Kick-off: six-axis collaborative robot arm for training cells

The procurement agency for public vocational colleges is tendering for robot arms that load lathes and mills beside students. We plan for 200 arms a year. The colleges have few specialists, so repairs must be simple and spares few.

What the arm must do:
- Carry 13 kg, with the load's centre of mass up to 100 mm ahead of the tool face.
- Reach at least 950 mm from the base axis with the tool pointing down, and move the load at 1 m/s there.
- Return to a taught point within 0.05 mm.
- Turn the base axis and the last axis at least 300° each way.
- Weigh no more than 50 kg.

What it must fit:
- The pedestal has a 280 mm square top, four M10 bolts on a 220 mm circle and two 8 mm dowels on a 186 mm circle.
- Tools follow ISO 9409-1-50-4-M6 and need 24 V and signals at the tool face.
- The colleges' cabinet gives 48 V, 1500 W nominal and 3500 W for under a second. It also holds the controller.

Surroundings and safety:
- IP54, 5 to 50 °C, coolant mist and wiping down.
- No cable or hose may run along the outside, where a sleeve could catch.
- ISO 10218-1 applies. The arm must hold its load when power fails, notice a collision, and let staff free a trapped person without drive power.

Service: two college technicians with hand tools replace any failed joint in half a day, without sending the arm away.

Cost: parts and assembly should stay under €14,000 an arm, without the cabinet. The tender is decided largely on price, and the order may not be renewed, so money tied up in tooling is a risk. Processes and suppliers are open.

The designer's answer:

**What 13 kg at arm's length asks of each joint**

The worst case is the arm stretched out level, with the load's centre 100 mm ahead of the tool face. I place the shoulder 523 mm from the elbow, the elbow 394 mm from the first wrist axis, and step the wrist axes by 127 mm. The tool face lies 83.5 mm from the last crossing of axes, so the load hangs √(127² + 183.5²) = 223 mm from the first wrist axis at worst.

- Shoulder: 13 × 9.81 × 1.140 = 145 N m, plus about 130 N m for the arm itself, makes 275 N m.
- Elbow: 13 × 9.81 × 0.617 = 79 N m, plus about 36 N m, makes 115 N m.
- First wrist: 13 × 9.81 × 0.223 = 28 N m, plus about 2 N m, makes 30 N m.

The arm's own share rests on estimated masses.

**Three parallel axes and an offset wrist**

An in-line wrist with three crossing axes would usually need belts or shafts through the forearm, and drives of its own kind. With shoulder, elbow and first wrist parallel, and each later axis stepped sideways, every joint can be the same kind of T-shaped module. With the tool down, the reach is √(1044² + 166²) = 1057 mm.

The forearm runs 177 mm beside the upper arm, so that it can fold back alongside. In one plane, the two would meet first. Even so, the elbow can't make a full turn: the folded wrist meets the foot of the upper arm.

**How many sizes of joint**

One size would mean one spare. But the gear, motor, bearings, brake and encoder rings of a shoulder joint weigh 4.9 kg, against 0.8 kg in a wrist. Three such joints at the wrist would add 12 kg and break the 50 kg limit. Six sizes would suit the loads best and the colleges worst. I take three: one for base and shoulder, one for the elbow, one for all three wrists.

**Drives, from gear to brake**

Strain wave gears give 100:1 in one flat stage without backlash. The shoulder takes size 40, rated at about 345 N m; size 32 gives 178 and fails. The elbow takes size 32, because size 25 gives about 87. The wrists take size 20, rated at 52; size 17 gives 31, which leaves almost nothing over the 30 they need.

Frameless motors sit round a hollow shaft. With a quarter lost to friction, they give:
- Shoulder: 3.9 × 100 × 0.75 = 293 N m, 550 at peak.
- Elbow: 1.8 × 75 = 135 N m, 230 at peak.
- Wrist: 0.55 × 75 = 41 N m, 80 at peak.

The base axis carries no gravity torque on a level pedestal and shares the shoulder's drive. At 120°/s that motor turns at 2000 rpm, and its back EMF is √3 × 0.16/1.5 × 209 = 39 V, of the 45.6 V that the bridge gives. Whether the rest covers the winding's resistance and inductance at rated torque has to be worked out from the motor's data.

Spring-applied brakes on the rotors hold 5, 2.5 and 0.8 N m, or 500, 250 and 80 N m through the gears. They close when power fails.

One crossed roller bearing carries each output. The base's takes about 290 N m of tilt from the held load, equal to 2 × 290 / 0.1275 = 4.5 kN on its rollers, and about twice that at the shoulder's peak torque. The bearing is 15 mm wide; both loads have yet to be checked against its catalogue ratings.

**Knowing the position and feeling a collision**

One encoder on the rotor can't see the gear wind up. A second, with 20 bits, reads the output: at 1057 mm one step is 0.006 mm. The difference between the two, with the motor current, shows a collision. The output encoder also counts turns, since no joint has a hard stop.

**Tubes where it is straight, castings where it bends**

The upper arm is a 6061 tube, Ø140 with a 6.25 mm wall. A 7 mm wall would weigh 0.2 kg more, and the arm has little to spare under 50 kg. Under 275 N m the tube turns 275,000 × 320 / (69,000 × 5.9 million) = 0.0002 rad over its length, or about 0.19 mm at the tool. The forearm tube is Ø68.8 with a 60 mm bore, and sees 17 MPa in its plain length at the elbow's peak torque.

The housings and the forearm's bend are sand cast in A356. Die casting would give thinner walls, but it ties up money in steel dies for an order that may end, and the seats need machining anyway. Milling them from solid would turn most of each block into chips. Casting asks for 5.5 to 7 mm housing walls and 2 mm of stock where seats are cut. Flanges, discs and couplings are turned. The joint covers and the shoulder sleeve are moulded in PC-ABS with 0.6° of draft; these tools are the main such risk I accept, because the covers carry screw channels, ribs and locating tongues.

**Joints that come off whole**

In the base, shoulder and elbow, a disc stays on the output and sits in the neighbouring link's neck. Sixteen M6 screws hold the large disc: at 12 kN each, friction gives 16 × 12,000 × 0.15 × 0.046 = 1300 N m against 550. Twenty radial M5 screws under a rubber band hold it in the neck, each bearing 550 / 0.082 / 20 = 335 N. A key pin lets it go back one way only.

A wrist has no room for a band at its output. There, eight cone-point M4 screws pull a steel spigot into the flange before it. They are reached through holes in the collar, four with the joint at zero and four with it turned 30°. A dowel backs them up.

**Cables through the middle**

A slip ring in each joint would add contacts that wear. As travel is limited, plain cores can twist instead. They lie loose in each joint's tube, with slack for a turn each way, and rubber-lined clamps and ties keep the twist off lugs and plugs. Each joint has its own drive board, so only two supply cores and one bus cable run up the arm. An M8 socket lies under the tool face's centring recess.

**Keeping mist out and heat moving**

A lip seal and an O-ring close each output, a gasket each cover, and a vented base evens out pressure. The motor's heat goes through its carrier and the front shield into the housing wall, across a thin gap filled with thermal paste.

**Building and repairing it**

Each joint is built and run in on the bench. The arm then goes together upward: base, shoulder, upper arm, sleeve, elbow, forearm, wrists. Cables are connected last, then the covers go on. A drive also comes out through its cover opening with the housing left on the arm.

**Check against the brief**

- 13 kg at 100 mm: all three holding torques lie below the ratings, the shoulder's by only 6 %. To be tested, as the masses are estimates.
- Reach 950 mm, tool down: met, 1057 mm.
- 1 m/s at 950 mm: met when swinging round the base, 2.09 × 0.95 = 2.0 m/s. Missed straight outward, where the elbow's 2.62 rad/s on a lever of about 0.21 m gives only 0.55 m/s. Meeting it takes an elbow 1 / 0.55 = 1.8 times as fast while the first wrist axis is level with the shoulder, and faster still above or below that, with a winding that draws as much more current, so I ask the buyer: is 1 m/s round the base enough?
- 0.05 mm repeatability: to be tested.
- 300° on the base and last axes: met, 360° each way.
- 50 kg: estimated at 49.3 kg, to be weighed. There is almost no margin.
- Pedestal: met; the foot is 250 mm across, with four M10 clearance holes on 220 mm and two 8 mm dowel holes on 186 mm.
- Tool face: met for tools that centre in the recess, and for those that centre on the standard's Ø63 outside with a skirt up to 8 mm deep. The disc behind is Ø73, so a Ø63 step stands 8 mm ahead of it; a skirt as deep as the recess, 6 mm, then stays 2.5 mm off the collar, which doesn't turn with it. The M8 socket brings 24 V and signals to tools whose spigot is hollow. Missed for tools with a solid spigot or back, which need a bore for the plug: can the colleges' tools have one? That is my second question to the buyer.
- 48 V, 1500 W and 3500 W: the controller has to hold the joints' sum to this, so they can't all peak together. To be tested.
- IP54, 5 to 50 °C: to be tested.
- No outside cables: met along the arm; one lead enters the base.
- ISO 10218-1: brakes, collision sensing and two enable lines are provided. The brake release needs a backup battery in the cabinet. The brief names none there, so one of 48 V and 2 Ah comes with the arm, with its charger and a 24 V converter. Controllers, encoders and one open brake draw 24 × 0.3 + 48 × 0.2 = 17 W, so it lasts 96 / 17 = 5.6 hours, less what the pendant takes. To be tested.
- Joint replaced in half a day: to be tested.
- €14,000: not costed, and the battery adds to it. Before release I need prices for parts, assembly and moulds, and what the moulds would lose if the order ends. Three joint sizes, sand castings and turned tubes help to keep the cost down.

Weak spots: the flat end of the last joint's cover can pass the forearm tube with 5.6 mm between them, and as the second wrist joint turns, the cover's corner, which reaches 8 mm further, can strike the tube, so the controller must guard that pinch point. A 30 mm spacer between the first two wrist joints would leave 5.6 − 8 + 30 = 27.6 mm, and a finger needs 25 (ISO 13854). Its 0.2 kg would take the estimate to 49.5 kg, which only the scales can confirm, and it also brings the second wrist joint's cover into the arm tube when the elbow folds to 160°. How to limit the elbow's travel has to be worked out with it. Whether friction in the wrist spigots alone holds 80 N m is still to be tested, as is the life of the twisting cores.

The model that follows has neither the spacer nor a faster elbow. I won't release it until the spacer and the cost are settled; the elbow's speed and the tools' bore wait for the buyer's answers.

design.py (build123d, millimetres) builds the pieces and their assembly, and ends with product, the parts list, where each made piece names the folder of its shop programs. Part 1 of 3:

FILE: design.py
"""A six-axis collaborative arm for 13 kg, with joint modules in three sizes."""

from dataclasses import dataclass
from functools import cache
from math import acos, atan2, cos, degrees, hypot, pi, radians, sin, tan

from build123d import *


# ---------------------------------------------------------------- axes
SHOULDER_HEIGHT = 178
UPPER_ARM, FOREARM = 523, 394
ARM_OFFSET, FOREARM_OFFSET = 216, 39  # beside the base axis
WRIST_STEP = 127
ELBOW_HEIGHT = SHOULDER_HEIGHT + UPPER_ARM
WRIST_HEIGHT = ELBOW_HEIGHT + FOREARM
RATIO, TRAVEL, PAYLOAD = 100, 360, 13  # the controller keeps the links clear of each other and of the floor within this travel

# ---------------------------------------------------------------- fits and standards
PLAY, NECK_PLAY, WIDE_PLAY = 0.04, 0.06, 0.1  # a pilot is so much under its hole, a spigot in a neck so much, and other wide spigots so much
JOURNAL = 0.01  # a ball bearing's journal is so much over
REGISTER = 0.01  # the play of the main bearing's seats, and of the pilots that centre the gear
SLIP, BOND_LINE = 0.02, 0.1  # the play of a ball bearing's slip fit, and of a joint that epoxy fills
OUTER_PINCH, INNER_PINCH = 0.25, 0.2  # the rings that clamp a bearing stand so far off their seats: more than its width (0 to -0.12) and their faces stray
HEAT_GAP = 0.3  # the play of a front shield in its housing; thermal paste fills it
CAM_GAP = 0.25  # between wave generator and cable tube
SEAM_GAP = 0.5  # between links that turn on each other
LEAD_IN, EDGE = 0.5, 0.3
PITCH = {2: 0.4, 2.5: 0.45, 3: 0.5, 4: 0.7, 5: 0.8, 6: 1, 8: 1.25, 10: 1.5}
TAP_DRILL = {2: 1.6, 2.5: 2.05, 3: 2.5, 4: 3.3, 5: 4.2, 6: 5, 8: 6.8, 10: 8.5}
CLEAR = {2: 2.4, 2.5: 2.9, 3: 3.4, 4: 4.5, 5: 5.5, 6: 6.6, 8: 9, 10: 11}  # ISO 273
HEAD = {2: 3.8, 2.5: 4.5, 3: 5.5, 4: 7, 5: 8.5, 6: 10, 8: 13, 10: 16}  # ISO 4762
COUNTERBORE = {3: 6, 4: 8, 5: 9.5, 6: 11}
KEY = {2: 1.5, 2.5: 2, 3: 2.5, 4: 3, 5: 4, 6: 5, 8: 6, 10: 8}
COUNTERSUNK_HEAD = 2.24  # x the thread, ISO 10642
SUNK = 0.1  # countersunk heads lie so far under a round face
DRILL_POINT = 140

# ---------------------------------------------------------------- all joints
O_RING, O_RING_GROOVE = 1.5, (1.2, 2)
GLAND_STEP, GLAND_PLAY = 2, 0.3  # the O-ring lies on a housing's nose against a step of this length and play, behind the bearing ring's lead-in
GLAND_LEAD, GLAND_ANGLE = 1.4, 18  # the lead-in, to ISO 3601-2
BALL_WIDTH, SPRING_HEIGHT, CARRIER_FLOOR = 7, 2, 2.5
SHIELD_LIP, SHIELD_SPIGOT, SHIELD_SEAT = 3, 3, 3
GEAR_SCREWS, CUP_SCREWS, CAM_SCREWS, CARRIER_SCREWS = 16, 8, 6, 4
CUP_WALL, CAM_RECESS, TUBE_SEAT, HUB_FLAT = 1, 2, 12, 0.75
SKIRT, BRACKET, PILLAR, PILLAR_THREAD, BOARD = 7.5, 5, 10, 7, 1.6
RING, READER, AIR_GAP = 2, 4, 0.5  # encoder ring, read head and the gap between them
SHIM = 0.5  # under the motor's encoder ring; it is picked from 0.1 to 0.9 to set the air gap within 0.05
TRACK_WALL, RETAINER, RETAINER_SCREWS, RETAINER_SCREW = 2.5, 2, 4, (2.5, 6)  # what clamps the two rings of the rotor's front bearing
RING_HUB, SET_SCREW, SET_SCREW_HEIGHT, READER_SCREW = 4, (2.5, 3), 3.7, (2, 8)
RING_NOSE, RING_SHOULDER = 0.5, 0.5  # what the encoder rings are pushed home on
BUSH_LIP, BUSH_PLAY, BUSH_PINCH, BUSH_SQUEEZE = 0.8, 0.4, 0.2, 0.4  # a cable bush's lips and its play in the jaw; its grooves are so much under the cores, and each jaw squeezes it so much
TIE, TIE_HEAD, TIE_ANGLE = (3.6, 1), (3.5, 5, 4), 150
CABLE_BEND = 3.3  # a cable bends round so many of its diameters
BRACKET_SCREW_ANGLE, PILLAR_ANGLE = 35, 60
OUTPUT_READER_ANGLE, MOTOR_READER_ANGLE, READER_SPAN, READER_SCREW_ANGLE = 107, 227, 50, 16
MOTOR_LEAD_ANGLE, BRAKE_LEAD_ANGLE, OUTPUT_SOCKET_ANGLE, SET_SCREW_ANGLE = 270, 78, 185, 230
CAST_STOCK = 2
GASKET, GASKET_SQUEEZED, GASKET_INSET = 2, 1.6, 0.3
COVER_DRAFT, COVER_SEAT, TRIM_THICK = 0.6, 5, 1  # the covers and the sleeve have draft
RIB, RIB_ROOT, RIB_EDGE, TONGUE, TONGUE_LEAD, TONGUE_PLAY = 1.4, 0.8, 0.4, 3, 3, 0.6


class JointSize:
    """The sizes of one joint module. z runs along its axis from the middle of the T toward the cover; the side port looks along +x."""

    def __init__(s, **sizes):
        vars(s).update(sizes)
        s.r, s.bore_r = s.d / 2, s.d / 2 - s.wall
        s.face = s.front - SEAM_GAP  # where the next link bears on the output
        s.main_back = s.main_front + s.main[2]
        s.nose_end, s.flange_step, s.ring_back = s.main_front + SEAM_GAP, s.main_back - INNER_PINCH, s.seam - OUTER_PINCH
        s.gland, s.gland_back, s.gland_front = s.nose + 2 * O_RING_GROOVE[0], s.seam - GLAND_STEP, s.seam - GLAND_STEP - O_RING_GROOVE[1]
        s.cup_face = s.main_back + s.clamp + s.link_screw[0] + 1
        s.spline_face = s.cup_face + s.cup_length
        s.spline_back = s.spline_face + s.spline[1]
        s.shield_back = s.spline_back + s.motor_seal[2] + 1.5 + BALL_WIDTH
        s.carrier_face = s.shield_back - SHIELD_SPIGOT
        s.stack_front = s.shield_back + RETAINER + 1 + s.winding
        s.stack_back = s.stack_front + s.stack
        s.carrier_wall = s.stack_back + s.winding + 1
        s.brake_face = s.carrier_wall + BALL_WIDTH + SPRING_HEIGHT + CARRIER_FLOOR
        s.brake_back = s.brake_face + s.brake[1]
        s.bracket_back = s.brake_back + SKIRT + BRACKET
        s.board_face = s.bracket_back + PILLAR
        s.tube_end = s.board_face - 2.5
        s.stator_seat, s.front_journal, s.rear_journal = s.stator + BOND_LINE, s.front_ball[0] + JOURNAL, s.rear_ball[0] + JOURNAL
        s.hub_seat, s.hub_front, s.shaft_end = s.rear_ball[0] - 0.5, s.brake_face + 1.5, s.brake_back + SKIRT - 0.5
        s.hub_flats = s.hub_seat - 2 * HUB_FLAT
        s.brake_pilot, s.skirt_bore = s.rear_ball[0] + 14, s.encoder + 1.5
        s.cover_screw_r = s.r - s.wall / 2
        s.cam_back, s.ball_front, s.spigot_top = s.spline_back - 0.5, s.shield_back - BALL_WIDTH, s.shield_back - INNER_PINCH
        s.shaft_nose, s.track = s.cam_back - CAM_RECESS + INNER_PINCH, s.front_ball[0] + 2 * TRACK_WALL
        s.ring_shoulder, s.ring_journal = s.brake_back + SKIRT - RING - AIR_GAP - READER - SHIM, s.hub_seat - 2 * RING_SHOULDER
        s.retainer_circle, s.clamp_x, s.board_top = s.front_ball[1] + 6, s.bracket_circle / 2 * cos(radians(PILLAR_ANGLE)), s.board_face + BOARD
        s.shield_rim, s.bore_floor, s.tie = s.motor_bore - HEAT_GAP, s.spline_back - SHIELD_LIP - 1, s.brake_face - 4


# Bearings and seals are (bore, outside, width), screws (thread, length), a cover's tongue (depth, outer taper, inner taper).
# amps: the crest of the phase current at the joint's peak torque, peak / (0.75 x RATIO x nm_per_amp); supply_amps: the most that the controller lets the joint draw.
# At full speed each winding's back EMF is 38 to 39 V from line to line, of the 45.6 V that the bridge gives: the rest is for resistance, inductance and harness at rated torque.
# jaw: a cable clamp's (width, height, depth of its notch, length of its screws). fan: how far the supply cores lie beside the bus cable where they enter it, their angle, and how far on their terminals are.
# gear_true: the zone that the circular spline's seat lies in, about the main bearing's; the spline then centres itself in the seat's play as its screws are tightened.
# tube_tight: the steel cable tube is so much over its seat in the aluminium flange, and stays tight when the joint is hot. o_ring: the bore of the stock ring that is stretched onto the nose.
LARGE = JointSize(
    name="Large", d=185, wall=7, port_d=184, port=100, blend=5, seam=-82, front=-102, top=111, corner=9, rim=56, rim_angle=24,
    cover_wall=3, cover_screw=(3, 12), cover_angles=(30, 113, 180, -113, -30), rib_angles=(72, 147, -147, -72), trim=(76.5, 81.5), tongue=(3.5, 1.8, 0.9),
    main=(110, 145, 15), main_front=-95, shoulder=120, main_relief=134, nose=153, o_ring=150, seal=(120, 135, 6), seal_back=-96,
    ring_circle=168, ring_holes=12, ring_screws=12, ring_screw=(6, 20), ring_seat=-92,
    link_circle=92, link_screws=16, link_screw=(6, 35), dowel=(6, 16), pilot=50, clamp=3, floor=10,
    gear=40, spline=(135, 17), spline_pilot=(110, 4), gear_true=0.04, web=18, gear_circle=120, gear_screw=(6, 30),
    cup=104, cup_length=34, boss=(64, 32, 4), cup_circle=50, cup_screw=(10, 20), cam_circle=44, cam_screw=(3, 20),
    motor_bore=164, shield=156, motor_seal=(55, 68, 5), tube_seal=(30, 37, 4), front_ball=(50, 65), rear_ball=(40, 52), shaft_bore=32, rotor_seat=48,
    stator=115, rotor=72, stack=26, winding=7, carrier=124, carrier_flange=5, carrier_circle=144, carrier_screw=(5, 12), lead_hole=(8, 52.5),
    brake=(96, 18), bracket=80, bracket_circle=70, bracket_screw=(4, 40), encoder=60, reader=(23, 39),
    tube=(26, 30), tube_tight=0.06, tube_ball=(30, 37, 4), board=(26, 132), tie_angles=(0, 14), power=4.2, bus=4.5, phase=2.6,
    jaw=(8, 6, 3.2, 20), fan=(5.8, 15, 38), studs=(4, 5), terminal=(10, 6.2), lug=(5.6, 6, 1), bus_socket=29,
    motor_nm=3.9, nm_per_amp=0.16, amps=46, supply_amps=40, brake_nm=5, rated=300, peak=550, speed=120, bearings=("RB11015", "6810", "6808", "6706"),
    grams=dict(spline=740, cup=230, cam=730, main=750, stator=1150, rotor=400, brake=760, encoder=30, balls=(52, 33, 8)))
ELBOW = JointSize(
    name="Elbow", d=140, wall=6.5, port_d=139, port=79, blend=6, seam=-63, front=-81, top=100, corner=10, rim=39, rim_angle=28,
    cover_wall=3, cover_screw=(3, 12), cover_angles=(30, 113, 180, -113, -30), rib_angles=(72, 147, -147, -72), trim=(53, 58), tongue=(3.5, 1.8, 0.9),
    main=(80, 110, 13), main_front=-75, shoulder=90, main_relief=102, nose=117, o_ring=115, seal=(90, 102, 5), seal_back=-76,
    ring_circle=128, ring_holes=12, ring_screws=12, ring_screw=(4, 16), ring_seat=-72,
    link_circle=66, link_screws=12, link_screw=(5, 35), dowel=(5, 16), pilot=40, clamp=3, floor=12.5,
    gear=32, spline=(110, 14), spline_pilot=(90, 3), gear_true=0.035, web=16, gear_circle=100, gear_screw=(5, 25),
    cup=84, cup_length=28, boss=(52, 26, 3), cup_circle=40, cup_screw=(8, 16), cam_circle=33.5, cam_screw=(3, 16),
    motor_bore=127, shield=124, motor_seal=(45, 55, 4), tube_seal=(20, 26, 4), front_ball=(40, 52), rear_ball=(35, 47), shaft_bore=22, rotor_seat=40,
    stator=95, rotor=60, stack=18, winding=5, carrier=102, carrier_flange=4, carrier_circle=115, carrier_screw=(4, 10), lead_hole=(6, 43.5),
    brake=(80, 14), bracket=80, bracket_circle=70, bracket_screw=(4, 35), encoder=60, reader=(23, 39),
    tube=(17, 20), tube_tight=0.04, tube_ball=(20, 27, 4), board=(18, 116), tie_angles=(55, -50), power=4.2, bus=4.5, phase=1.9,
    jaw=(6, 4.5, 2.4, 16),
    motor_nm=1.8, nm_per_amp=0.13, amps=24, supply_amps=20, brake_nm=2.5, rated=130, peak=230, speed=150, bearings=("NRXT8013", "6808", "6807", "6704"),
    grams=dict(spline=415, cup=125, cam=350, main=380, stator=600, rotor=200, brake=400, encoder=30, balls=(33, 29, 6)))
WRIST = JointSize(
    name="Wrist", d=91, wall=5.5, port_d=75, port=51.5, blend=5, seam=-52, front=-75, top=87, corner=9, rim=33, rim_angle=13,
    cover_wall=2.5, cover_screw=(2.5, 12), cover_angles=(40, 148, -148, -40), rib_angles=(95, 180, -95), trim=(32, 35), tongue=(2, 0.8, 0.6),
    main=(50, 66, 8), main_front=-61, shoulder=55, main_relief=61, nose=72, o_ring=70, seal=(63, 71, 4), seal_back=-64,
    ring_circle=84, ring_holes=12, ring_screws=4, ring_screw=(3, 16), ring_seat=-57,
    link_circle=41, link_screws=8, link_screw=(4, 12), dowel=(4, 12), pilot=24, clamp=2, floor=11.5,
    gear=20, spline=(70, 7.5), spline_pilot=(54, 3), gear_true=0.03, web=11, gear_circle=62, gear_screw=(3, 16),
    cup=51, cup_length=21.5, boss=(32, 16, 3), cup_circle=24, cup_screw=(5, 12), cam_circle=25.5, cam_screw=(2.5, 10),
    motor_bore=80, shield=78, motor_seal=(35, 45, 4), tube_seal=(15, 21, 3), front_ball=(30, 42), rear_ball=(20, 32), shaft_bore=16, rotor_seat=25,
    stator=60, rotor=38, stack=16, winding=4.5, carrier=65, carrier_flange=4, carrier_circle=72, carrier_screw=(3, 10), lead_hole=(4, 27),
    brake=(50, 13), bracket=50, bracket_circle=42, bracket_screw=(3, 30), encoder=34, reader=(12.5, 24.5),
    tube=(12, 15), tube_tight=0.04, tube_ball=(15, 21, 4), board=(13, 72), tie_angles=(0, 11), power=2.2, bus=3, phase=1.3,
    jaw=(6, 4.5, 2.4, 16), fan=(3.8, 28, 21.5), studs=(3, 4), terminal=(7, 3), lug=(3.9, 5, 0.8), bus_socket=18,
    motor_nm=0.55, nm_per_amp=0.105, amps=10.2, supply_amps=8, brake_nm=0.8, rated=40, peak=80, speed=180, bearings=("RA5008", "6806", "6804", "6702"),
    grams=dict(spline=105, cup=40, cam=70, main=80, stator=220, rotor=70, brake=150, encoder=10, balls=(25, 18, 4)))
ONWARD = {LARGE: LARGE, ELBOW: WRIST, WRIST: WRIST}  # whose cable runs through a joint's tube
VOLTS = 48  # the controller holds the arm to 3500 W

# ---------------------------------------------------------------- links
BAND_SEAT, BAND_WIDTH = 177, 13.5  # the necks of the base and of the large housings
NECK_BORE, NECK_DEPTH, NECK_LEDGE, NECK_SCREWS, NECK_SCREW, NECK_SCREW_AT = 164, 12.5, 6, 20, (5, 16), 7  # the socket in a neck and its screws under the band
# One key pin stands in each spigot, and a slot in the neck or tube takes it: diameter, length, how far it stands out, how far it lies from the seam.
NECK_KEY, ARM_KEY, FORE_KEY, KEY_PLAY = (6, 14, 5.5, 6), (5, 10, 3.5, 6.5), (4, 8, 3, 6.5), 0.02
LARGE_FACE = LARGE.port + BAND_WIDTH
BASE_TOP = SHOULDER_HEIGHT + LARGE.face
BASE, BASE_FLATS, LOBE, LOBE_CORNER, LOBE_ROOT = 250, 196, 66, 8, 11
FOOT_CIRCLE, FOOT_BOLT, FOOT_POCKET, FOOT_SEAT = 220, 10, 22, 11
FOOT_DOWEL, FOOT_DOWEL_CIRCLE = 8, 186
NECK, NECK_FROM, NECK_TO = 172, 53, 62
BASE_ROOM, LID, LID_THICK, LID_CIRCLE, LID_SCREW = 148, 168, 3, 158, (3, 10)
INLET_HEIGHT, VENT_ANGLE, VENT_MOUTH, VENT_SINK = 17.5, -45, 17, 12
INLET_ANGLE, INLET_THREAD, VENT_THREAD, FINE_PITCH = 45, 20, 12, 1.5
MARK, MARK_KEY, MARK_FLOOR = (18, 6), (5, 9), 83  # the zero mark in the neck

ARM_TUBE, ARM_BORE, ARM_BAND, SPIGOT_LENGTH = 140, 128, 13, 30
ARM_BAND_SEAT, FORE_BAND_SEAT = 136, 72
ARM_SCREWS, ARM_SCREW = 12, (5, 12)
ELBOW_PORT_BORE = 112
ROOT_RIM, ROOT_FLANGE, ROOT_BORE, SPIGOT_BORE = 179.8, 10, 112, 136
ROOT_HEIGHT = SHOULDER_HEIGHT + LARGE_FACE
ARM_LENGTH = UPPER_ARM - LARGE_FACE - ROOT_FLANGE - ELBOW.port
SLEEVE, SLEEVE_WALL, SLEEVE_MIDDLE, SLEEVE_ANGLE, SLEEVE_EDGE, SLEEVE_DRAFT, TRIM = 187, 3, 114, 40, 4, 0.6, (78, 84)
SLEEVE_SCREW, SLEEVE_SCREW_ANGLES, SLEEVE_KEY, SLEEVE_PLAY = (3, 10), (60, 120, 180), (2, 3), 0.7  # the sleeve's screws at its back, its key, and its gap round the tube

BEND_FACE = ARM_OFFSET + ELBOW.face - FOREARM_OFFSET
BEND_NECK, BEND_WALL, BEND_END, BEND_ANGLE, SOCKET_FLOOR = 74, 6, 210, 30, 150
BEND_BORE, BEND_MOUTH = 124, 114  # the socket for the elbow's link disc, and the way through behind it
# Control rows of the bend: x, z of its inner outline, x, z of its outer outline, and half its width.
BEND_ROWS = ((BEND_FACE, 70, BEND_FACE, -70, 70), (72, 69, 66, -70, 69), (53, 68, 31, -67, 66), (38, 71, -38, -2, 48),
             (37, 94, -37.5, 56, 37), (BEND_NECK / 2, 118, -BEND_NECK / 2, 118, BEND_NECK / 2))
FORE_TUBE, FORE_BORE, FORE_END, FORE_FLARE, FORE_BAND = 69, 60, 75, 8, 11
COUPLING_RIM, COUPLING_SPIGOT, COUPLING_BORE, COUPLING_FLOOR, COUPLING_HOLE = 4, 22, 50, 8, 18
FORE_SCREWS, FORE_SCREW, COUPLING_SCREW = 8, (4, 10), (4, 16)
FORE_BOND, SOCKET_WEB, SOCKET_HOLE = 0.2, 12, 22  # the tube's play in the bend, and the socket's floor
PLUG_CIRCLE, PLUG_SCREWS, PLUG_SCREW, PLUG_DOWEL = 36, 6, (5, 20), (5, 16)  # the plug in the tube's lower end
FORE_LENGTH = FOREARM - WRIST.port - 2 * COUPLING_RIM - SOCKET_FLOOR
FORE_TURNED = FORE_TUBE - FORE_BOND
COLLAR, COLLAR_FRONT, COLLAR_MOUTH, WRIST_DISC, COLLAR_TURN = 93, 77, 74, (73, 7), -30  # J5's collar stands so far round from the others
# The next wrist housing carries a steel spigot. Eight cone-point screws in the output flange bear on the far flanks of its seats, and so draw the link faces together.
LINK_SPIGOT, LINK_BORE, LINK_GAP, LINK_DOWEL, CLAMP_SCREW = (56, 8), 14, 0.3, (4, 18), (4, 10)
LOCK_SCREW, LOCK_TIP, LOCK_SEAT, LOCK_DRAW, LOCK_KEYHOLE = (4, 8), 0.4, (1.5, 4.4), 0.25, 4.2
LOCK_BACK = 2  # a lock screw that is backed out so far lets the spigot pass

# Tool face: ISO 9409-1-50-4-M6
TOOL_CIRCLE, TOOL_THREAD, TOOL_RECESS, TOOL_PIN = 50, 6, (31.5, 6), 6
TOOL_POCKET, TOOL_POCKET_R, TOOL_SLOT, TOOL_SLOT_R, TOOL_SLOT_SPAN, TOOL_RELIEF = 12, 23.5, 4.5, 20.5, 56, 2.5
TOOL_STEP = (63, 8)  # the outside that some tools centre on, ahead of the disc
TOOL_FACE = WRIST.face - TOOL_STEP[1]
TOOL_PIN_RELIEF, TOOL_SOCKET_THREAD, TOOL_SOCKET_WELL = 0.5, (12, 1), (21, 6)  # the socket lies under the floor of the recess, which stays free


# ================================================================ helpers
def polar(r, angle, z=0):
    return Vector(r * cos(radians(angle)), r * sin(radians(angle)), z)


def section(*corners):
    """Half the section of a turned piece, through corners (r, z). A third number chamfers the corner, or rounds it if negative."""
    with BuildSketch(Plane.XZ) as half:
        Polygon(*[c[:2] for c in corners], align=None)
        for r, z, size in [c for c in corners if len(c) > 2]:
            corner = half.vertices().sort_by_distance((r, z, 0))[0]
            chamfer(corner, size) if size > 0 else fillet(corner, -size)
    return half.sketch


def annulus(bore, outside, z0, z1, edge=0):
    """The section of a plain ring."""
    broken = (edge,) if edge else ()
    return section((bore / 2, z0, *broken), (outside / 2, z0, *broken), (outside / 2, z1, *broken), (bore / 2, z1, *broken))


def slant(z, angle):
    """A plane through height z on the axis that rises toward +x."""
    return Plane(origin=(0, 0, z), x_dir=(cos(radians(angle)), 0, sin(radians(angle))), z_dir=(-sin(radians(angle)), 0, cos(radians(angle))))


def on_circle(circle, count, z, start=0, down=False):
    """Places on a bolt circle, looking up or down."""
    return [Pos(polar(circle / 2, start + 360 * k / count, z)) * Rot(180 * down, 0, 0) for k in range(count)]


def round_about(d, count, z, start=0):
    """Places round a cylinder, looking outward."""
    return [Rot(0, 0, start + 360 * k / count) * Pos(d / 2, 0, z) * Rot(0, 90, 0) for k in range(count)]


@dataclass
class Holes:
    """A pattern of like holes. Each place is a mouth, with z pointing out of the metal."""
    places: list
    d: float
    depth: float
    through: bool = False
    thread: float = 0
    thread_depth: float = 0
    pitch: float = 0
    counterbore: float = 0
    sink: float = 0
    countersink: float = 0
    reamed: bool = False


def tapped(m, places, grip=None, through=None, **more):
    """Threads for a screw that reaches grip deep, or right through a wall."""
    if through:
        return Holes(places, TAP_DRILL[m], through, True, m, through, PITCH[m], **more)
    depth = round(grip + 1.6 * PITCH[m], 1)
    return Holes(places, TAP_DRILL[m], round(depth + 2 * PITCH[m], 1), False, m, depth, PITCH[m], **more)


def clearance(m, places, through, sink=0):
    return Holes(places, CLEAR[m], through, True, counterbore=COUNTERBORE[m] if sink else 0, sink=sink)


def countersunk(m, places, through, sunk=0):
    return Holes(places, CLEAR[m], through, True, countersink=COUNTERSUNK_HEAD * m + 2 * sunk)


def reamed(d, places, depth, through=False):
    return Holes(places, d, depth, through, reamed=True)


def over_dowel(d, places, depth, through=True):
    """Beside a pilot a dowel is tight in one piece only: the other's hole has play for both holes' positions."""
    return Holes(places, d + WIDE_PLAY, depth, through)


def drill(patterns):
    """Cuts hole patterns into the part that is being built."""
    tools = []
    for h in patterns:
        r = h.d / 2
        wall = [(h.thread / 2 or r, 0)]
        if h.counterbore:
            wall = [(h.counterbore / 2, 0), (h.counterbore / 2, -h.sink), (h.thread / 2 or r, -h.sink)]
        if h.countersink:
            wall = [(h.countersink / 2, 0), (h.thread / 2 or r, (h.thread / 2 or r) - h.countersink / 2)]
        if h.thread and h.thread_depth < h.depth:
            wall += [(h.thread / 2, -h.thread_depth), (r, -h.thread_depth)]
        point = 0 if h.through else r / tan(radians(DRILL_POINT / 2))
        wall[0] = (wall[0][0] + 0.2 * bool(h.countersink), 0.2)
        tool = Solid.revolve(section((0, 0.2), *wall, (wall[-1][0], -h.depth), (0, -h.depth - point)).face(), 360, Axis.Z)
        tools += [at * tool for at in h.places]
    add(tools, clean=False, mode=Mode.SUBTRACT)


def link_places(s, z, down=False):
    return on_circle(s.link_circle, s.link_screws, z, 180 / s.link_screws, down)


def link_face_holes(s, face, through):
    """The threads and the dowel hole of a wrist housing's side port. face: z out of the metal, x toward the dowel."""
    return [tapped(s.link_screw[0], [face * at for at in link_places(s, 0)], through=through),
            reamed(s.dowel[0], [face * Pos(s.link_circle / 2, 0)], s.dowel[1] / 2 + 1.5)]


def neck_places(d):
    """z = 0 is the end of the neck."""
    return round_about(d, NECK_SCREWS, -NECK_SCREW_AT, 180 / NECK_SCREWS)


def neck_holes(end):
    return [countersunk(NECK_SCREW[0], [end * at for at in neck_places(BAND_SEAT)], (BAND_SEAT - NECK_BORE) / 2 + 0.5, SUNK)]


def spigot_holes():
    """The threads and the key pin's hole in what a neck takes."""
    return [tapped(NECK_SCREW[0], neck_places(NECK_BORE), NECK_SCREW[1] + SUNK - (BAND_SEAT - NECK_BORE) / 2), key_hole(NECK_KEY, NECK_BORE, Location())]


def key_place(key, d, seam):
    """The mouth of a key pin's hole in a spigot of diameter d. seam: z = 0 where the spigot begins, which runs toward -z."""
    return seam * round_about(d, 1, -key[3])[0]


def key_hole(key, d, seam, through=None):
    return reamed(key[0], [key_place(key, d, seam)], through or key[1] - key[2] + 1.5, bool(through))


def slot_depth(key):
    return key[3] + key[0] / 2 + 1


def key_slot(key, d, end):
    """Cuts the slot for a key pin through the wall of a neck or tube with bore d. end: z = 0 on its end face, looking out of it."""
    add(end * Solid.make_box(10, key[0] + KEY_PLAY, slot_depth(key), Plane(origin=(d / 2 - 1, -(key[0] + KEY_PLAY) / 2, -slot_depth(key)))), mode=Mode.SUBTRACT)


def downward(z):
    """A frame at height z that looks down."""
    return Pos(0, 0, z) * Rot(180, 0, 0)


# ================================================================ housings
def port_face(x):
    return Plane(origin=(x, 0, 0), x_dir=(0, 0, 1), z_dir=(1, 0, 0))


ELBOW_SEAM = port_face(ELBOW.port).location * downward(0)


def port_end(s):
    return {LARGE: LARGE_FACE, ELBOW: s.port + SPIGOT_LENGTH, WRIST: s.port}[s]


def rim_height(s, angle, r=None):
    return s.rim + (r or s.cover_screw_r) * cos(radians(angle)) * tan(radians(s.rim_angle))


@cache
def tee(s):
    """The barrel and its side port, blended, and longer than the housing at all three ends."""
    with BuildPart() as body:
        Cylinder(s.r, 2 * s.top + 40, rotation=(0, 0, 180))
        with BuildSketch(port_face(0)):
            Circle(s.port_d / 2)
        extrude(amount=port_end(s) + 10)
        fillet([e for e in body.edges() if e.geom_type not in (GeomType.LINE, GeomType.CIRCLE)], s.blend)
    return body.part


@cache
def housing_room(s):
    """The cored room round the motor, with the way out to the side port."""
    floor = s.spline_face + CAST_STOCK
    with BuildPart() as room:
        if s is not WRIST:
            with BuildSketch(port_face(0)) as way:
                Circle(s.port_d / 2 - s.wall if s is LARGE else ELBOW_PORT_BORE / 2 - 1)
                split(bisect_by=Plane.YZ.offset(s.seam + 19 if s is LARGE else floor + 4))
                fillet(way.vertices().group_by(Axis.X)[0], 4)
            extrude(amount=LARGE_FACE - NECK_DEPTH - NECK_LEDGE if s is LARGE else s.port)
            if s is LARGE:
                fillet(room.faces().sort_by(Axis.X)[-1].edges(), 3)
                with BuildSketch(port_face(0)) as mouth:
                    Circle(NECK_BORE / 2 - NECK_LEDGE)
                    split(bisect_by=Plane.YZ.offset(s.seam + 22))
                    fillet(mouth.vertices().group_by(Axis.X)[0], 4)
                extrude(amount=LARGE_FACE + 20)
                wall = s.main_relief / 2 + 9
                revolve(section((0, s.front), (wall, s.front), (wall, floor + 4, -3), (0, floor + 4)), Axis.Z, mode=Mode.SUBTRACT)
            else:
                bore, end = ELBOW_PORT_BORE / 2, port_end(s) + 40
                revolve(port_face(0) * section((0, s.r + 4), (bore, s.r + 4, -3), (bore, end), (0, end)), Axis.X)
        cored, past = s.motor_bore / 2 - CAST_STOCK, s.top + 30
        rear = [(cored, s.carrier_face), (s.bore_r, s.carrier_face + 8), (s.bore_r, past)] if s is LARGE else [(cored, past)]
        revolve(section((0, floor), (cored, floor, -2), *rear, (0, past)), Axis.Z)
    return room.part


def motor_bore(s):
    """Bored from the rear: the drive passes down it, and the front shield gives the motor's heat to its wall."""
    return annulus(0, s.motor_bore, s.bore_floor, s.top)


def housing_bores(s):
    """The bearing seat, the room behind it and the seat of the circular spline."""
    seat, web_front, pilot = (s.main[1] + REGISTER) / 2, s.spline_face - s.web, s.spline_pilot[0] / 2
    return section((0, s.nose_end), (seat + LEAD_IN, s.nose_end), (seat, s.nose_end + LEAD_IN), (seat, s.main_back),
                   (s.main_relief / 2, s.main_back), (s.main_relief / 2, web_front), (pilot, web_front), (pilot, s.spline_face),
                   (s.spline[0] / 2 + 2, s.spline_face), (s.spline[0] / 2 + 2, s.spline_face + 2 * CAST_STOCK), (0, s.spline_face + 2 * CAST_STOCK))


def cover_screw_places(s, above):
    return [Pos(polar(s.cover_screw_r, a, round(rim_height(s, a) + above, 1))) for a in s.cover_angles]


def gear_places(s, z):
    return on_circle(s.gear_circle, GEAR_SCREWS, z, 180 / GEAR_SCREWS)


def housing_holes(s):
    spot, m = 2.5, s.cover_screw[0]
    holes = dict(
        ring=[tapped(s.ring_screw[0], on_circle(s.ring_circle, s.ring_holes, s.seam, 180 / s.ring_holes, down=True), s.ring_seat + s.ring_screw[1] - s.seam)],
        gear=[tapped(s.gear_screw[0], gear_places(s, s.spline_face), s.gear_screw[1] - s.spline[1] - SHIELD_SEAT)],
        cover=[tapped(m, cover_screw_places(s, spot / 2), s.cover_screw[1] - COVER_SEAT + spot / 2 - 1, counterbore=m + 0.5, sink=spot)])
    if s is ELBOW:
        places = [port_face(s.port).location * at for at in round_about(ARM_BORE, ARM_SCREWS, ARM_BAND / 2, 180 / ARM_SCREWS)]
        return holes | dict(port=[tapped(ARM_SCREW[0], places, through=9), key_hole(ARM_KEY, ARM_BORE, ELBOW_SEAM, 9)])
    end = port_face(port_end(s)).location
    return holes | dict(port=neck_holes(end) if s is LARGE else link_face_holes(s, end, 18))


@cache
def make_housing(s):
    with BuildPart() as housing:
        add(tee(s))
        split(bisect_by=slant(s.rim, s.rim_angle), keep=Keep.BOTTOM)
        with BuildSketch(port_face(s.port)):  # the neck under the band, or the spigot for the arm tube
            Rectangle(2 * s.d, 2 * s.d)
        extrude(amount=s.d, mode=Mode.SUBTRACT)
        if s is not WRIST:
            neck, length = BAND_SEAT / 2 if s is LARGE else (ARM_BORE - WIDE_PLAY) / 2, port_end(s) - s.port
            revolve(port_face(s.port) * section((0, 0), (neck, 0), (neck, length, LEAD_IN), (0, length)), Axis.X)
        nose, step, past = (s.nose - WIDE_PLAY) / 2, (s.gland - GLAND_PLAY) / 2, -s.top - 30
        revolve(section((0, past), (s.r + 1, past), (s.r + 1, s.seam), (step, s.seam), (step, s.gland_back), (nose, s.gland_back), (nose, s.nose_end, 1), (0, s.nose_end)), Axis.Z, mode=Mode.SUBTRACT)
        add(housing_room(s), mode=Mode.SUBTRACT)
        revolve(housing_bores(s), Axis.Z, mode=Mode.SUBTRACT)
        revolve(motor_bore(s), Axis.Z, mode=Mode.SUBTRACT)
        if s is not ELBOW:
            bore, deep = (NECK_BORE, NECK_DEPTH) if s is LARGE else (s.pilot, s.floor + 3)
            drill([Holes([port_face(port_end(s)).location], bore, deep, True, countersink=bore + 2 * LEAD_IN)])
        if s is LARGE:
            key_slot(NECK_KEY, NECK_BORE, port_face(port_end(s)).location)
        drill(h for group in housing_holes(s).values() for h in group)
    return housing.part


# ================================================================ output side of a joint
def bearing_ring_section(s):
    seal, nose, gland = s.seal[1] / 2, s.nose / 2, s.gland / 2
    lead_in = [(gland, s.ring_back - GLAND_LEAD, -1), (gland + GLAND_LEAD * tan(radians(GLAND_ANGLE)), s.ring_back, -EDGE)]
    seat = [(s.main_relief / 2 - (s is not WRIST), s.main_front), (nose, s.main_front), (nose, s.gland_front, EDGE), (gland, s.gland_front), *lead_in]
    if s is not WRIST:
        return section((seal, s.front, LEAD_IN), (seal, s.seal_back), (seat[0][0], s.seal_back), *seat, (s.r, s.ring_back, EDGE), (s.r, s.front, EDGE))
    mouth, past = s.face + WRIST_DISC[1] + SEAM_GAP, s.seal_back + 1.3
    return section((COLLAR_MOUTH / 2, s.front, EDGE), (COLLAR_MOUTH / 2, mouth), (seal, mouth, LEAD_IN), (seal, s.seal_back), (seal - 3, s.seal_back), (seal - 3, past),
                   (seat[0][0], past), *seat, (COLLAR / 2, s.ring_back, EDGE), (COLLAR / 2, s.seam - 1), (COLLAR_FRONT / 2, s.front, -EDGE))


def ring_screw_places(s, z):
    return on_circle(s.ring_circle, s.ring_screws, z, 180 / s.ring_screws, down=True)


def bearing_ring_holes(s):
    return [clearance(s.ring_screw[0], ring_screw_places(s, s.front), s.seam - s.front, s.ring_seat - s.front)]


def lock_places(d, z=0):
    """Round a wrist's output, in line with the notches of its collar."""
    return round_about(d, WRIST.ring_screws, WRIST.face + WRIST_DISC[1] / 2 + z, 180 / WRIST.ring_screws)


def both_sets(places):
    """One set lies under the keyholes of J4's collar and the other under those of J5's; turning the joint brings the second set there."""
    return [Rot(0, 0, turn) * at for turn in (0, COLLAR_TURN) for at in places]


def collar_keyholes():  # one in the tip of each notch, for a lock screw and its key
    return [Holes(lock_places(COLLAR_FRONT + 4), LOCK_KEYHOLE, (COLLAR_FRONT - COLLAR_MOUTH) / 2 + 2.5, True)]


@cache
def make_bearing_ring(s):
    """Holds the main bearing and the output seal; on a wrist it is the conical collar."""
    with BuildPart() as ring:
        revolve(bearing_ring_section(s), Axis.Z)
        drill(bearing_ring_holes(s))
        if s is WRIST:
            drill(collar_keyholes())
    return ring.part


LINK_FLOOR, TOOL_SOCKET_SEAT = WRIST.face + LINK_SPIGOT[1] + LINK_GAP, TOOL_FACE + TOOL_RECESS[1] + TOOL_SOCKET_WELL[1]


def flange_section(s, tool=False):
    journal, seat, bore, tube = s.seal[0] / 2, (s.main[0] - REGISTER) / 2, s.tube[0] / 2, s.boss[1] / 2
    front = [(bore, s.face - 3, 1), ((s.pilot - PLAY) / 2, s.face - 3, LEAD_IN), ((s.pilot - PLAY) / 2, s.face)]
    if tool:
        bore, floor, (well, deep) = (TOOL_SOCKET_THREAD[0] - TOOL_SOCKET_THREAD[1]) / 2, TOOL_FACE + TOOL_RECESS[1], TOOL_SOCKET_WELL
        front = [(bore, floor + deep), (well / 2, floor + deep), (well / 2, floor, EDGE), (TOOL_RECESS[0] / 2, floor), (TOOL_RECESS[0] / 2, TOOL_FACE, LEAD_IN),
                 (TOOL_STEP[0] / 2, TOOL_FACE, LEAD_IN), (TOOL_STEP[0] / 2, s.face)]
    elif s is WRIST:
        front = [(bore, LINK_FLOOR, 1), (LINK_SPIGOT[0] / 2, LINK_FLOOR), (LINK_SPIGOT[0] / 2, s.face, EDGE)]
    outside = [(journal, s.face, LEAD_IN), (journal, s.main_front, LEAD_IN)]
    if s is WRIST:
        disc, back, step = WRIST_DISC[0] / 2, s.face + WRIST_DISC[1], s.seal_back + 0.8
        outside = [(disc, s.face, LEAD_IN), (disc, back, EDGE), (journal, back), (journal, step, LEAD_IN), (s.shoulder / 2, step), (s.shoulder / 2, s.main_front)]
    return section(*front, *outside, (seat, s.main_front), (seat, s.flange_step, LEAD_IN), (s.boss[0] / 2, s.flange_step), (s.boss[0] / 2, s.cup_face, EDGE),
                   (tube, s.cup_face, LEAD_IN), (tube, s.cup_face - TUBE_SEAT), (bore, s.cup_face - TUBE_SEAT))


def cup_places(s, z):
    return on_circle(s.cup_circle, CUP_SCREWS, z)


def keeper_places(s, z):
    """Two small screws keep the clamp ring on until the link screws go in."""
    return on_circle(s.link_circle, 2, z, 90)


def flange_holes(s, tool=False):
    cup = tapped(s.cup_screw[0], cup_places(s, s.cup_face), s.cup_screw[1] - s.boss[2])
    if s is not WRIST:
        return dict(rear=[cup, tapped(3, keeper_places(s, s.flange_step), 8 - s.clamp), clearance(s.link_screw[0], link_places(s, s.flange_step), s.flange_step - s.face)],
                    front=[reamed(s.dowel[0], on_circle(s.link_circle, 1, s.face, down=True), s.dowel[1] / 2 + 1.5)])
    rear = [cup, tapped(CLAMP_SCREW[0], link_places(s, s.flange_step), CLAMP_SCREW[1] - s.clamp)]
    if not tool:
        return dict(rear=rear, front=[over_dowel(LINK_DOWEL[0], on_circle(s.link_circle, 1, LINK_FLOOR, down=True), 4.5, False)],
                    side=[tapped(LOCK_SCREW[0], both_sets(lock_places(WRIST_DISC[0])), through=(WRIST_DISC[0] - LINK_SPIGOT[0]) / 2 + 0.5)])
    return dict(rear=rear,
                front=[*(Holes(on_circle(2 * TOOL_POCKET_R, 1, TOOL_FACE, angle, down=True), TOOL_POCKET, deep, True) for angle, deep in ((0, TOOL_RELIEF), (180, TOOL_PIN_RELIEF))),
                       Holes(on_circle(TOOL_CIRCLE, 4, TOOL_FACE, 45, down=True), TAP_DRILL[TOOL_THREAD], 9.6, False, TOOL_THREAD, 8, PITCH[TOOL_THREAD]),
                       reamed(TOOL_PIN, [Pos(-TOOL_CIRCLE / 2, 0, TOOL_FACE) * Rot(180, 0, 0)], 9)])


@cache
def make_output_flange(s):
    with BuildPart() as flange:
        revolve(flange_section(s), Axis.Z)
        drill(h for group in flange_holes(s).values() for h in group)
    return flange.part


@cache
def make_tool_flange():
    s = WRIST
    with BuildPart() as flange:
        revolve(flange_section(s, tool=True), Axis.Z)
        drill(h for group in flange_holes(s, tool=True).values() for h in group)
        with BuildSketch(Plane.XY.offset(TOOL_FACE)):
            for middle in (90, 270):
                SlotArc(Edge.make_circle(TOOL_SLOT_R, start_angle=middle - TOOL_SLOT_SPAN / 2, end_angle=middle + TOOL_SLOT_SPAN / 2), TOOL_SLOT)
        extrude(amount=TOOL_RELIEF, dir=(0, 0, 1), mode=Mode.SUBTRACT)
        drill([Holes([downward(TOOL_SOCKET_SEAT)], TOOL_SOCKET_THREAD[0], s.cup_face - TUBE_SEAT - TOOL_SOCKET_SEAT, True)])
    return flange.part


@cache
def make_clamp_ring(s):
    """Clamps the main bearing's inner ring, and is the washer of the link screws in J1 to J3."""
    with BuildPart() as ring:
        with BuildSketch():
            Circle(s.shoulder / 2)
            Circle(s.boss[0] / 2 + 0.2, mode=Mode.SUBTRACT)
            with Locations(*link_places(s, 0)):
                Circle(CLEAR[s.link_screw[0]] / 2, mode=Mode.SUBTRACT)
            if s is not WRIST:
                with Locations(*keeper_places(s, 0)):
                    Circle(CLEAR[3] / 2, mode=Mode.SUBTRACT)
        extrude(amount=s.clamp)
    return ring.part


def link_disc_section(s):
    """z = 0 is the face that bears on the output flange."""
    pilot, rim, plate = s.pilot / 2, ((NECK_BORE if s is LARGE else BEND_BORE) - NECK_PLAY) / 2, -s.floor
    hollow = [(SPIGOT_BORE / 2, -NECK_DEPTH, EDGE), (SPIGOT_BORE / 2, plate, -1)] if s is LARGE else []
    return section((pilot, 0, LEAD_IN), (rim, 0, EDGE), (rim, -NECK_DEPTH, LEAD_IN), *hollow, (pilot, plate, EDGE))


def link_disc_holes(s):
    side = spigot_holes() if s is LARGE else [tapped(NECK_SCREW[0], arm_places(BEND_BORE, -ARM_BAND / 2), NECK_SCREW[1] + SUNK - (ARM_BAND_SEAT - BEND_BORE) / 2), key_hole(ARM_KEY, BEND_BORE, Location())]
    return dict(top=[tapped(s.link_screw[0], link_places(s, 0), through=s.floor), over_dowel(s.dowel[0], on_circle(s.link_circle, 1, 0), s.floor)], side=side)


@cache
def make_link_disc(s):
    """Stays on the output of J1, J2 or J3 and sits in a neck, so that the whole joint comes off by the screws under the band."""
    with BuildPart() as disc:
        revolve(link_disc_section(s), Axis.Z)
        drill(h for group in link_disc_holes(s).values() for h in group)
    return disc.part


def link_spigot_section():
    face, rim, pilot, bore = WRIST.face, (LINK_SPIGOT[0] - PLAY) / 2, (WRIST.pilot - PLAY) / 2, LINK_BORE / 2
    end = face + LINK_SPIGOT[1]
    return section((bore, face - 3, 1), (pilot, face - 3, LEAD_IN), (pilot, face), (rim, face, EDGE), (rim, end, LEAD_IN), (bore, end, LEAD_IN))


def link_spigot_holes():
    end, (m, _), (pilot, mouth) = WRIST.face + LINK_SPIGOT[1], WRIST.link_screw, LOCK_SEAT
    return dict(top=[clearance(m, link_places(WRIST, end), LINK_SPIGOT[1], m + 0.2), over_dowel(LINK_DOWEL[0], on_circle(WRIST.link_circle, 1, end), LINK_SPIGOT[1])],
                side=[Holes(both_sets(lock_places(LINK_SPIGOT[0], -LOCK_DRAW)), pilot, mouth / 2, countersink=mouth)])


@cache
def make_link_spigot():
    """Screwed to the side port of J5 or J6 and locked in the output flange before it, so that either joint comes off whole."""
    with BuildPart() as spigot:
        revolve(link_spigot_section(), Axis.Z)
        drill(h for group in link_spigot_holes().values() for h in group)
    return spigot.part


def cable_tube_section(s):
    """Its thick end is pressed into the output flange and centres the flexspline; the tube seal runs on a band that is hardened and ground."""
    bore, outside, seat = s.tube[0] / 2, (s.tube[1] - PLAY) / 2, (s.boss[1] + s.tube_tight) / 2
    start, pilot, step = s.cup_face - TUBE_SEAT, (s.boss[1] - REGISTER) / 2, s.cup_face + s.boss[2] - 0.5
    return section((bore, start, EDGE), (seat, start, LEAD_IN), (seat, s.cup_face - 1), (pilot, s.cup_face), (pilot, step - LEAD_IN),
                   *([(pilot - LEAD_IN, step)] if s is not WRIST else []), (outside, step), (outside, s.tube_end, LEAD_IN), (bore, s.tube_end, LEAD_IN))


@cache
def make_cable_tube(s):
    with BuildPart() as tube:
        revolve(cable_tube_section(s), Axis.Z)
    return tube.part


# ================================================================ motor side of a joint
def shield_section(s):
    seal, ball, ledge, spigot = s.motor_seal[1] / 2, (s.front_ball[1] + SLIP) / 2, s.front_ball[1] / 2 - 2.5, (s.stator_seat - PLAY) / 2
    lip, seal_back = s.spline_back - SHIELD_LIP, s.spline_back + s.motor_seal[2]
    return section((seal, s.spline_back, LEAD_IN), (s.spline[0] / 2, s.spline_back), (s.spline[0] / 2, lip, LEAD_IN), (s.shield_rim / 2, lip, LEAD_IN),
                   (s.shield_rim / 2, s.carrier_face, EDGE), (spigot, s.carrier_face), (spigot, s.spigot_top, LEAD_IN), (ball, s.spigot_top, LEAD_IN),
                   (ball, s.ball_front), (ledge, s.ball_front), (ledge, seal_back), (seal, seal_back))


def carrier_places(s, z):
    return on_circle(s.carrier_circle, CARRIER_SCREWS, z, 180 / CARRIER_SCREWS)


def retainer_places(s, z):
    return on_circle(s.retainer_circle, RETAINER_SCREWS, z)


def shield_holes(s):
    thick = s.spigot_top - s.spline_back
    return [clearance(s.gear_screw[0], gear_places(s, s.spigot_top), thick, thick - SHIELD_SEAT),
            tapped(s.carrier_screw[0], carrier_places(s, s.carrier_face), s.carrier_screw[1] - s.carrier_flange),
            tapped(RETAINER_SCREW[0], retainer_places(s, s.spigot_top), RETAINER_SCREW[1] - RETAINER)]


@cache
def make_front_shield(s):
    """Closes the gear's grease room, carries the rotor's front bearing, and passes the motor's heat to the housing."""
    with BuildPart() as shield:
        revolve(shield_section(s), Axis.Z)
        drill(shield_holes(s))
    return shield.part


def retainer_radii(s):
    return s.front_ball[1] / 2 - 2, s.retainer_circle / 2 + 3.8


def retainer_holes(s):
    return [countersunk(RETAINER_SCREW[0], retainer_places(s, RETAINER), RETAINER)]


@cache
def make_bearing_retainer(s):
    """Clamps the front bearing's outer ring in the shield: it takes the gear's thrust toward the rear."""
    with BuildPart() as plate:
        with BuildSketch():
            Circle(retainer_radii(s)[1])
            Circle(retainer_radii(s)[0], mode=Mode.SUBTRACT)
        extrude(amount=RETAINER)
        drill(retainer_holes(s))
    return plate.part


def seal_sleeve_section(s, stock=0):
    """stock: what is left for grinding."""
    bore, track, front, back, edge = (s.front_journal + SLIP) / 2 - stock, s.track / 2 + stock, s.cam_back - stock, s.ball_front + stock, EDGE + 2 * stock
    return section((bore, front, edge), (track, front, edge), (track, back, edge + 0.4), (bore, back, edge))


@cache
def make_seal_sleeve(s):
    """The input seal's hard track. The wave generator's screws clamp it and the front bearing's inner ring against the shaft's collar."""
    with BuildPart() as sleeve:
        revolve(seal_sleeve_section(s), Axis.Z)
    return sleeve.part


def carrier_section(s):
    stator, outside, ball, flange = s.stator_seat / 2, s.carrier / 2, (s.rear_ball[1] + SLIP) / 2, s.carrier_face + s.carrier_flange
    pilot, hole, floor = (s.brake_pilot - PLAY) / 2, s.rear_ball[0] / 2 + 2, s.brake_face - CARRIER_FLOOR
    return section((stator, s.carrier_face, LEAD_IN), (s.shield / 2, s.carrier_face, EDGE), (s.shield / 2, flange, EDGE), (outside, flange), (outside, s.brake_face, LEAD_IN),
                   (pilot, s.brake_face), (pilot, s.brake_face + 1, EDGE), (hole, s.brake_face + 1), (hole, floor), (ball, floor), (ball, s.carrier_wall, LEAD_IN),
                   (stator - 0.8, s.carrier_wall), (stator - 0.8, s.stack_back), (stator, s.stack_back))


def bracket_places(s, z):
    return on_circle(s.bracket_circle, 3, z, BRACKET_SCREW_ANGLE)


def carrier_holes(s):
    wall = s.brake_face - s.carrier_wall
    return dict(front=[clearance(s.carrier_screw[0], [at * Rot(180, 0, 0) for at in carrier_places(s, s.carrier_face)], s.carrier_flange)],
                rear=[tapped(s.bracket_screw[0], bracket_places(s, s.brake_face), through=wall),
                      Holes([Pos(polar(s.lead_hole[1], MOTOR_LEAD_ANGLE, s.brake_face))], s.lead_hole[0], wall, True, countersink=s.lead_hole[0] + 2 * LEAD_IN)])


@cache
def make_motor_carrier(s):
    with BuildPart() as carrier:
        revolve(carrier_section(s), Axis.Z)
        drill(h for group in carrier_holes(s).values() for h in group)
    return carrier.part

def shaft_section(s):
    bore, front, rear, rotor, hub = s.shaft_bore / 2, s.front_journal / 2, s.rear_journal / 2, (s.rotor_seat - PLAY) / 2, s.hub_seat / 2
    nose, collar, seal, ring = s.shaft_nose, front + 1.75, s.tube_seal[1] / 2, s.ring_journal / 2
    return section((bore, nose + s.tube_seal[2]), (seal, nose + s.tube_seal[2]), (seal, nose, EDGE), (front, nose, EDGE), (front, s.shield_back), (collar, s.shield_back), (collar, s.stack_front), (rotor, s.stack_front),
                   (rotor, s.carrier_wall - 1, EDGE), (rear + 1.5, s.carrier_wall - 1), (rear + 1.5, s.carrier_wall), (rear, s.carrier_wall),
                   (rear, s.hub_front), (hub, s.hub_front), (hub, s.ring_shoulder), (ring, s.ring_shoulder), (ring, s.shaft_end, EDGE), (bore, s.shaft_end, EDGE))


def cam_places(s, z):
    return on_circle(s.cam_circle, CAM_SCREWS, z, down=True)


def shaft_holes(s):
    return [tapped(s.cam_screw[0], cam_places(s, s.shaft_nose), s.cam_screw[1] - (s.spline[1] - 1 - CAM_RECESS))]


@cache
def make_rotor_shaft(s):
    with BuildPart() as shaft:
        revolve(shaft_section(s), Axis.Z)
        with BuildSketch(Plane.XY.offset(s.hub_front)):  # two flats drive the brake's hub
            Rectangle(s.d, s.d)
            Rectangle(s.d, s.hub_flats, mode=Mode.SUBTRACT)
        extrude(amount=s.shaft_end - s.hub_front, mode=Mode.SUBTRACT)
        drill(shaft_holes(s))
    return shaft.part


def bracket_section(s):
    ball, skirt, plate = (s.tube_ball[1] + SLIP) / 2, s.skirt_bore / 2, s.brake_back + SKIRT
    return section((skirt, s.brake_back, EDGE), (s.bracket / 2, s.brake_back, EDGE), (s.bracket / 2, s.bracket_back, EDGE), (ball, s.bracket_back, EDGE),
                   (ball, s.bracket_back - s.tube_ball[2]), (ball - 1, s.bracket_back - s.tube_ball[2]), (ball - 1, plate), (skirt, plate))


def pillar_places(s, z):
    return on_circle(s.bracket_circle, 3, z, PILLAR_ANGLE)


def reader_screw_places(s):
    """In the read head's own frame."""
    return [Pos(polar(s.bracket_circle / 2, side * READER_SCREW_ANGLE)) for side in (-1, 1)]


def reader_frames(s):
    """The motor's read head hangs under the bracket, the output's stands on it."""
    return Pos(0, 0, s.brake_back + SKIRT) * Rot(0, 0, MOTOR_READER_ANGLE) * Rot(180, 0, 0), Pos(0, 0, s.bracket_back) * Rot(0, 0, OUTPUT_READER_ANGLE)


def bracket_window(s):
    """The width of the gap in the skirt, for the motor's read head."""
    return round(2 * s.reader[1] * sin(radians(READER_SPAN / 2))) + 2


def bracket_holes(s):
    under, over = reader_frames(s)
    return [clearance(s.bracket_screw[0], bracket_places(s, s.bracket_back), SKIRT + BRACKET), tapped(3, pillar_places(s, s.bracket_back), 6),
            tapped(2, [Pos(0, 0, BRACKET) * under * at * Rot(180, 0, 0) for at in reader_screw_places(s)], through=BRACKET),
            tapped(2, [over * at for at in reader_screw_places(s)], READER_SCREW[1] - READER)]


@cache
def make_encoder_bracket(s):
    """Carries both read heads, the cable tube's rear bearing and the board's pillars."""
    with BuildPart() as bracket:
        revolve(bracket_section(s), Axis.Z)
        with Locations(Pos(0, 0, s.brake_back) * Rot(0, 0, MOTOR_READER_ANGLE)):
            Box(s.bracket, bracket_window(s), SKIRT, align=(Align.MIN, Align.CENTER, Align.MIN), mode=Mode.SUBTRACT)
        drill(bracket_holes(s))
    return bracket.part


# The pins of the sockets that go through a board: count, pitch and hole. A terminal's: rows and columns, and pitch, by the joint whose cable it takes; its pins' hole; and, by its thread, the hole for its screw's tip.
PINS = {"MR30": (3, 3.5, 1.8), "XT60UPB": (2, 7.2, 4.5), "MR60": (3, 6.5, 3.6)}
TERMINAL_PINS, TERMINAL_PIN, TERMINAL_TIP = {LARGE: (3, 4.435), WRIST: (2, 5.87)}, 1.85, {3: 3.2, 4: 4.3}  # Wuerth REDCUBE THR


def bush_mouth(s):
    """Where the cores enter the cable clamp, from the joint's axis."""
    return s.clamp_x - s.jaw[0] / 2 - BUSH_LIP


def fan(wire, core, along=0):
    """A place on a core's straight way from the bush's mouth to its terminal or socket, looking along +x."""
    side, (aside, angle, _) = (-1, 1, 0)[core], wire.fan
    return Pos(0, side * aside) * Rot(0, 0, side * angle) * Pos(along, 0)


def terminal_place(s, core):
    return Pos(bush_mouth(s), 0) * fan(ONWARD[s], core, ONWARD[s].fan[2])


@cache
def make_drive_board(s, tool=False):
    """tool: the last joint's, which carries the tool's supply, inputs and outputs in place of the onward terminals."""
    wire = ONWARD[s]
    with BuildPart() as board:
        with BuildSketch():
            Circle(s.board[1] / 2)
            Circle(s.board[0] / 2, mode=Mode.SUBTRACT)
            with Locations(*pillar_places(s, 0)):
                Circle(1.6, mode=Mode.SUBTRACT)
            for angle, r, *_, kind in sockets(s, tool).values():
                if kind in PINS:
                    count, pitch, hole = PINS[kind]
                    with Locations(Rot(0, 0, angle) * Pos(r, 0)), GridLocations(0, pitch, 1, count):
                        Circle(hole / 2, mode=Mode.SUBTRACT)
            for core, m in enumerate(() if tool else wire.studs):
                count, pitch = TERMINAL_PINS[wire]
                with Locations(terminal_place(s, core)):
                    if wire is WRIST:
                        Circle(TERMINAL_TIP[m] / 2, mode=Mode.SUBTRACT)
                    with GridLocations(pitch, pitch, count, count):
                        Circle(TERMINAL_PIN / 2, mode=Mode.SUBTRACT)
        extrude(amount=BOARD)
    return board.part


def core_size(wire, core):
    """Cores 0 and 1 carry the supply, and 2 is the bus cable."""
    return wire.bus if core == 2 else wire.power


def bush_size(wire):
    """Along the cores, and across them."""
    long = wire.jaw[0] + 2 * BUSH_LIP
    return long, 2 * round(wire.fan[0] + long * tan(radians(wire.fan[1])) + wire.power / 2 + 1.5)


@cache
def bush_lump(wire):
    (long, wide), (jaw, _, notch, _) = bush_size(wire), wire.jaw
    with BuildPart() as lump:
        Box(long, wide, notch + BUSH_SQUEEZE + BUSH_LIP, align=(Align.CENTER, Align.CENTER, Align.MAX))
        with Locations((0, 0, -notch - BUSH_SQUEEZE)):
            Box(jaw, wide, BUSH_LIP, align=(Align.CENTER, Align.CENTER, Align.MAX), mode=Mode.SUBTRACT)
    return lump.part


@cache
def make_cable_bush(wire):
    """One half of the rubber that lines a cable clamp, with a groove of its own for each core; its lips keep it in the jaw. z = 0 meets the other half."""
    long = bush_size(wire)[0]
    with BuildPart() as bush:  # drawn as moulded, so its back reaches into the jaw
        add(bush_lump(wire))
        for core in range(3):
            with Locations(Pos(-long / 2, 0) * fan(wire, core, long / 2)):
                Cylinder((core_size(wire, core) - BUSH_PINCH) / 2, 2 * long, rotation=(0, 90, 0), mode=Mode.SUBTRACT)
    return bush.part


def clamp_span(s):
    return s.bracket_circle * sin(radians(PILLAR_ANGLE))


def clamp_length(s):
    return round(clamp_span(s) + 6)


def clamp_holes(s):
    return [clearance(3, [Pos(0, side * clamp_span(s) / 2) for side in (-1, 1)], s.jaw[1])]


@cache
def make_cable_clamp(s):
    """One of two like jaws. Two of the board's screws draw them shut on the bush, so that the cores' twist and pull go into the pillars. z = 0 meets the other jaw."""
    (wide, high, notch, _), top = s.jaw, (Align.CENTER, Align.CENTER, Align.MAX)
    with BuildPart() as jaw:
        Box(wide, clamp_length(s), high, align=top)
        Box(wide, bush_size(ONWARD[s])[1] + BUSH_PLAY, notch, align=top, mode=Mode.SUBTRACT)
        drill(clamp_holes(s))
    return jaw.part


# ================================================================ covers and bands
def cover_rim(s):
    return slant(s.rim, s.rim_angle).offset(GASKET_SQUEEZED)


def cup_section(s, inset):
    """The cover's outside, or what lies inset within it."""
    low = rim_height(s, 180, s.r) - 10
    wide, top = s.r + 0.3 - inset, s.top - inset
    return section((0, low), (wide, low), (wide - (top - low) * tan(radians(COVER_DRAFT)), top, inset - s.corner), (0, top))


def drafted_slot(angle, r, width, z0, z1):
    """Two outlines of a channel that runs outward from radius r and widens upward."""
    reach, outlines = 16, []
    for z in (z0, z1):
        wide = width + 2 * (z - z0) * tan(radians(COVER_DRAFT))
        with BuildSketch(Plane.XY.offset(z)) as outline:
            with Locations(polar(r + reach / 2, angle)):
                SlotCenterToCenter(reach, wide, rotation=angle)
        outlines.append(outline.sketch)
    return outlines


@cache
def cover_outside(s):
    """The cover as a solid lump, with all that the mould's cavity forms."""
    m, (inner, outer), lean = s.cover_screw[0], s.trim, 0.05
    with BuildPart() as lump:
        revolve(cup_section(s, 0), Axis.Z)
        for angle, seat in zip(s.cover_angles, cover_screw_places(s, COVER_SEAT + 1)):
            loft(drafted_slot(angle, s.cover_screw_r, HEAD[m] + 0.5, seat.position.Z, s.top + 1), ruled=True, mode=Mode.SUBTRACT)
        drill([Holes(cover_screw_places(s, COVER_SEAT + 1), CLEAR[m], 2 * COVER_SEAT, True)])
        revolve(section((inner - 0.1, s.top - TRIM_THICK), (outer + 0.1, s.top - TRIM_THICK), (outer + 0.1 + lean, s.top), (inner - 0.1 - lean, s.top)), Axis.Z, mode=Mode.SUBTRACT)
    return lump.part


def tongue_foot(s, angle):
    return rim_height(s, angle, s.bore_r) - TONGUE


def rib_outline(s, angle, z, outer):
    """A cover's rib at height z, as far out as the radius outer; it grows upward by its draft."""
    inner, grown = s.bore_r - TONGUE_PLAY - s.tongue[0], (z - tongue_foot(s, angle)) * tan(radians(COVER_DRAFT))
    with BuildSketch(Plane.XY.offset(z).rotated((0, 0, angle))) as outline:
        with Locations((inner - grown, 0)):
            RectangleRounded(outer - inner + 2 * grown, RIB + 2 * grown, RIB_EDGE + grown, align=(Align.MIN, Align.CENTER))
    return outline.sketch
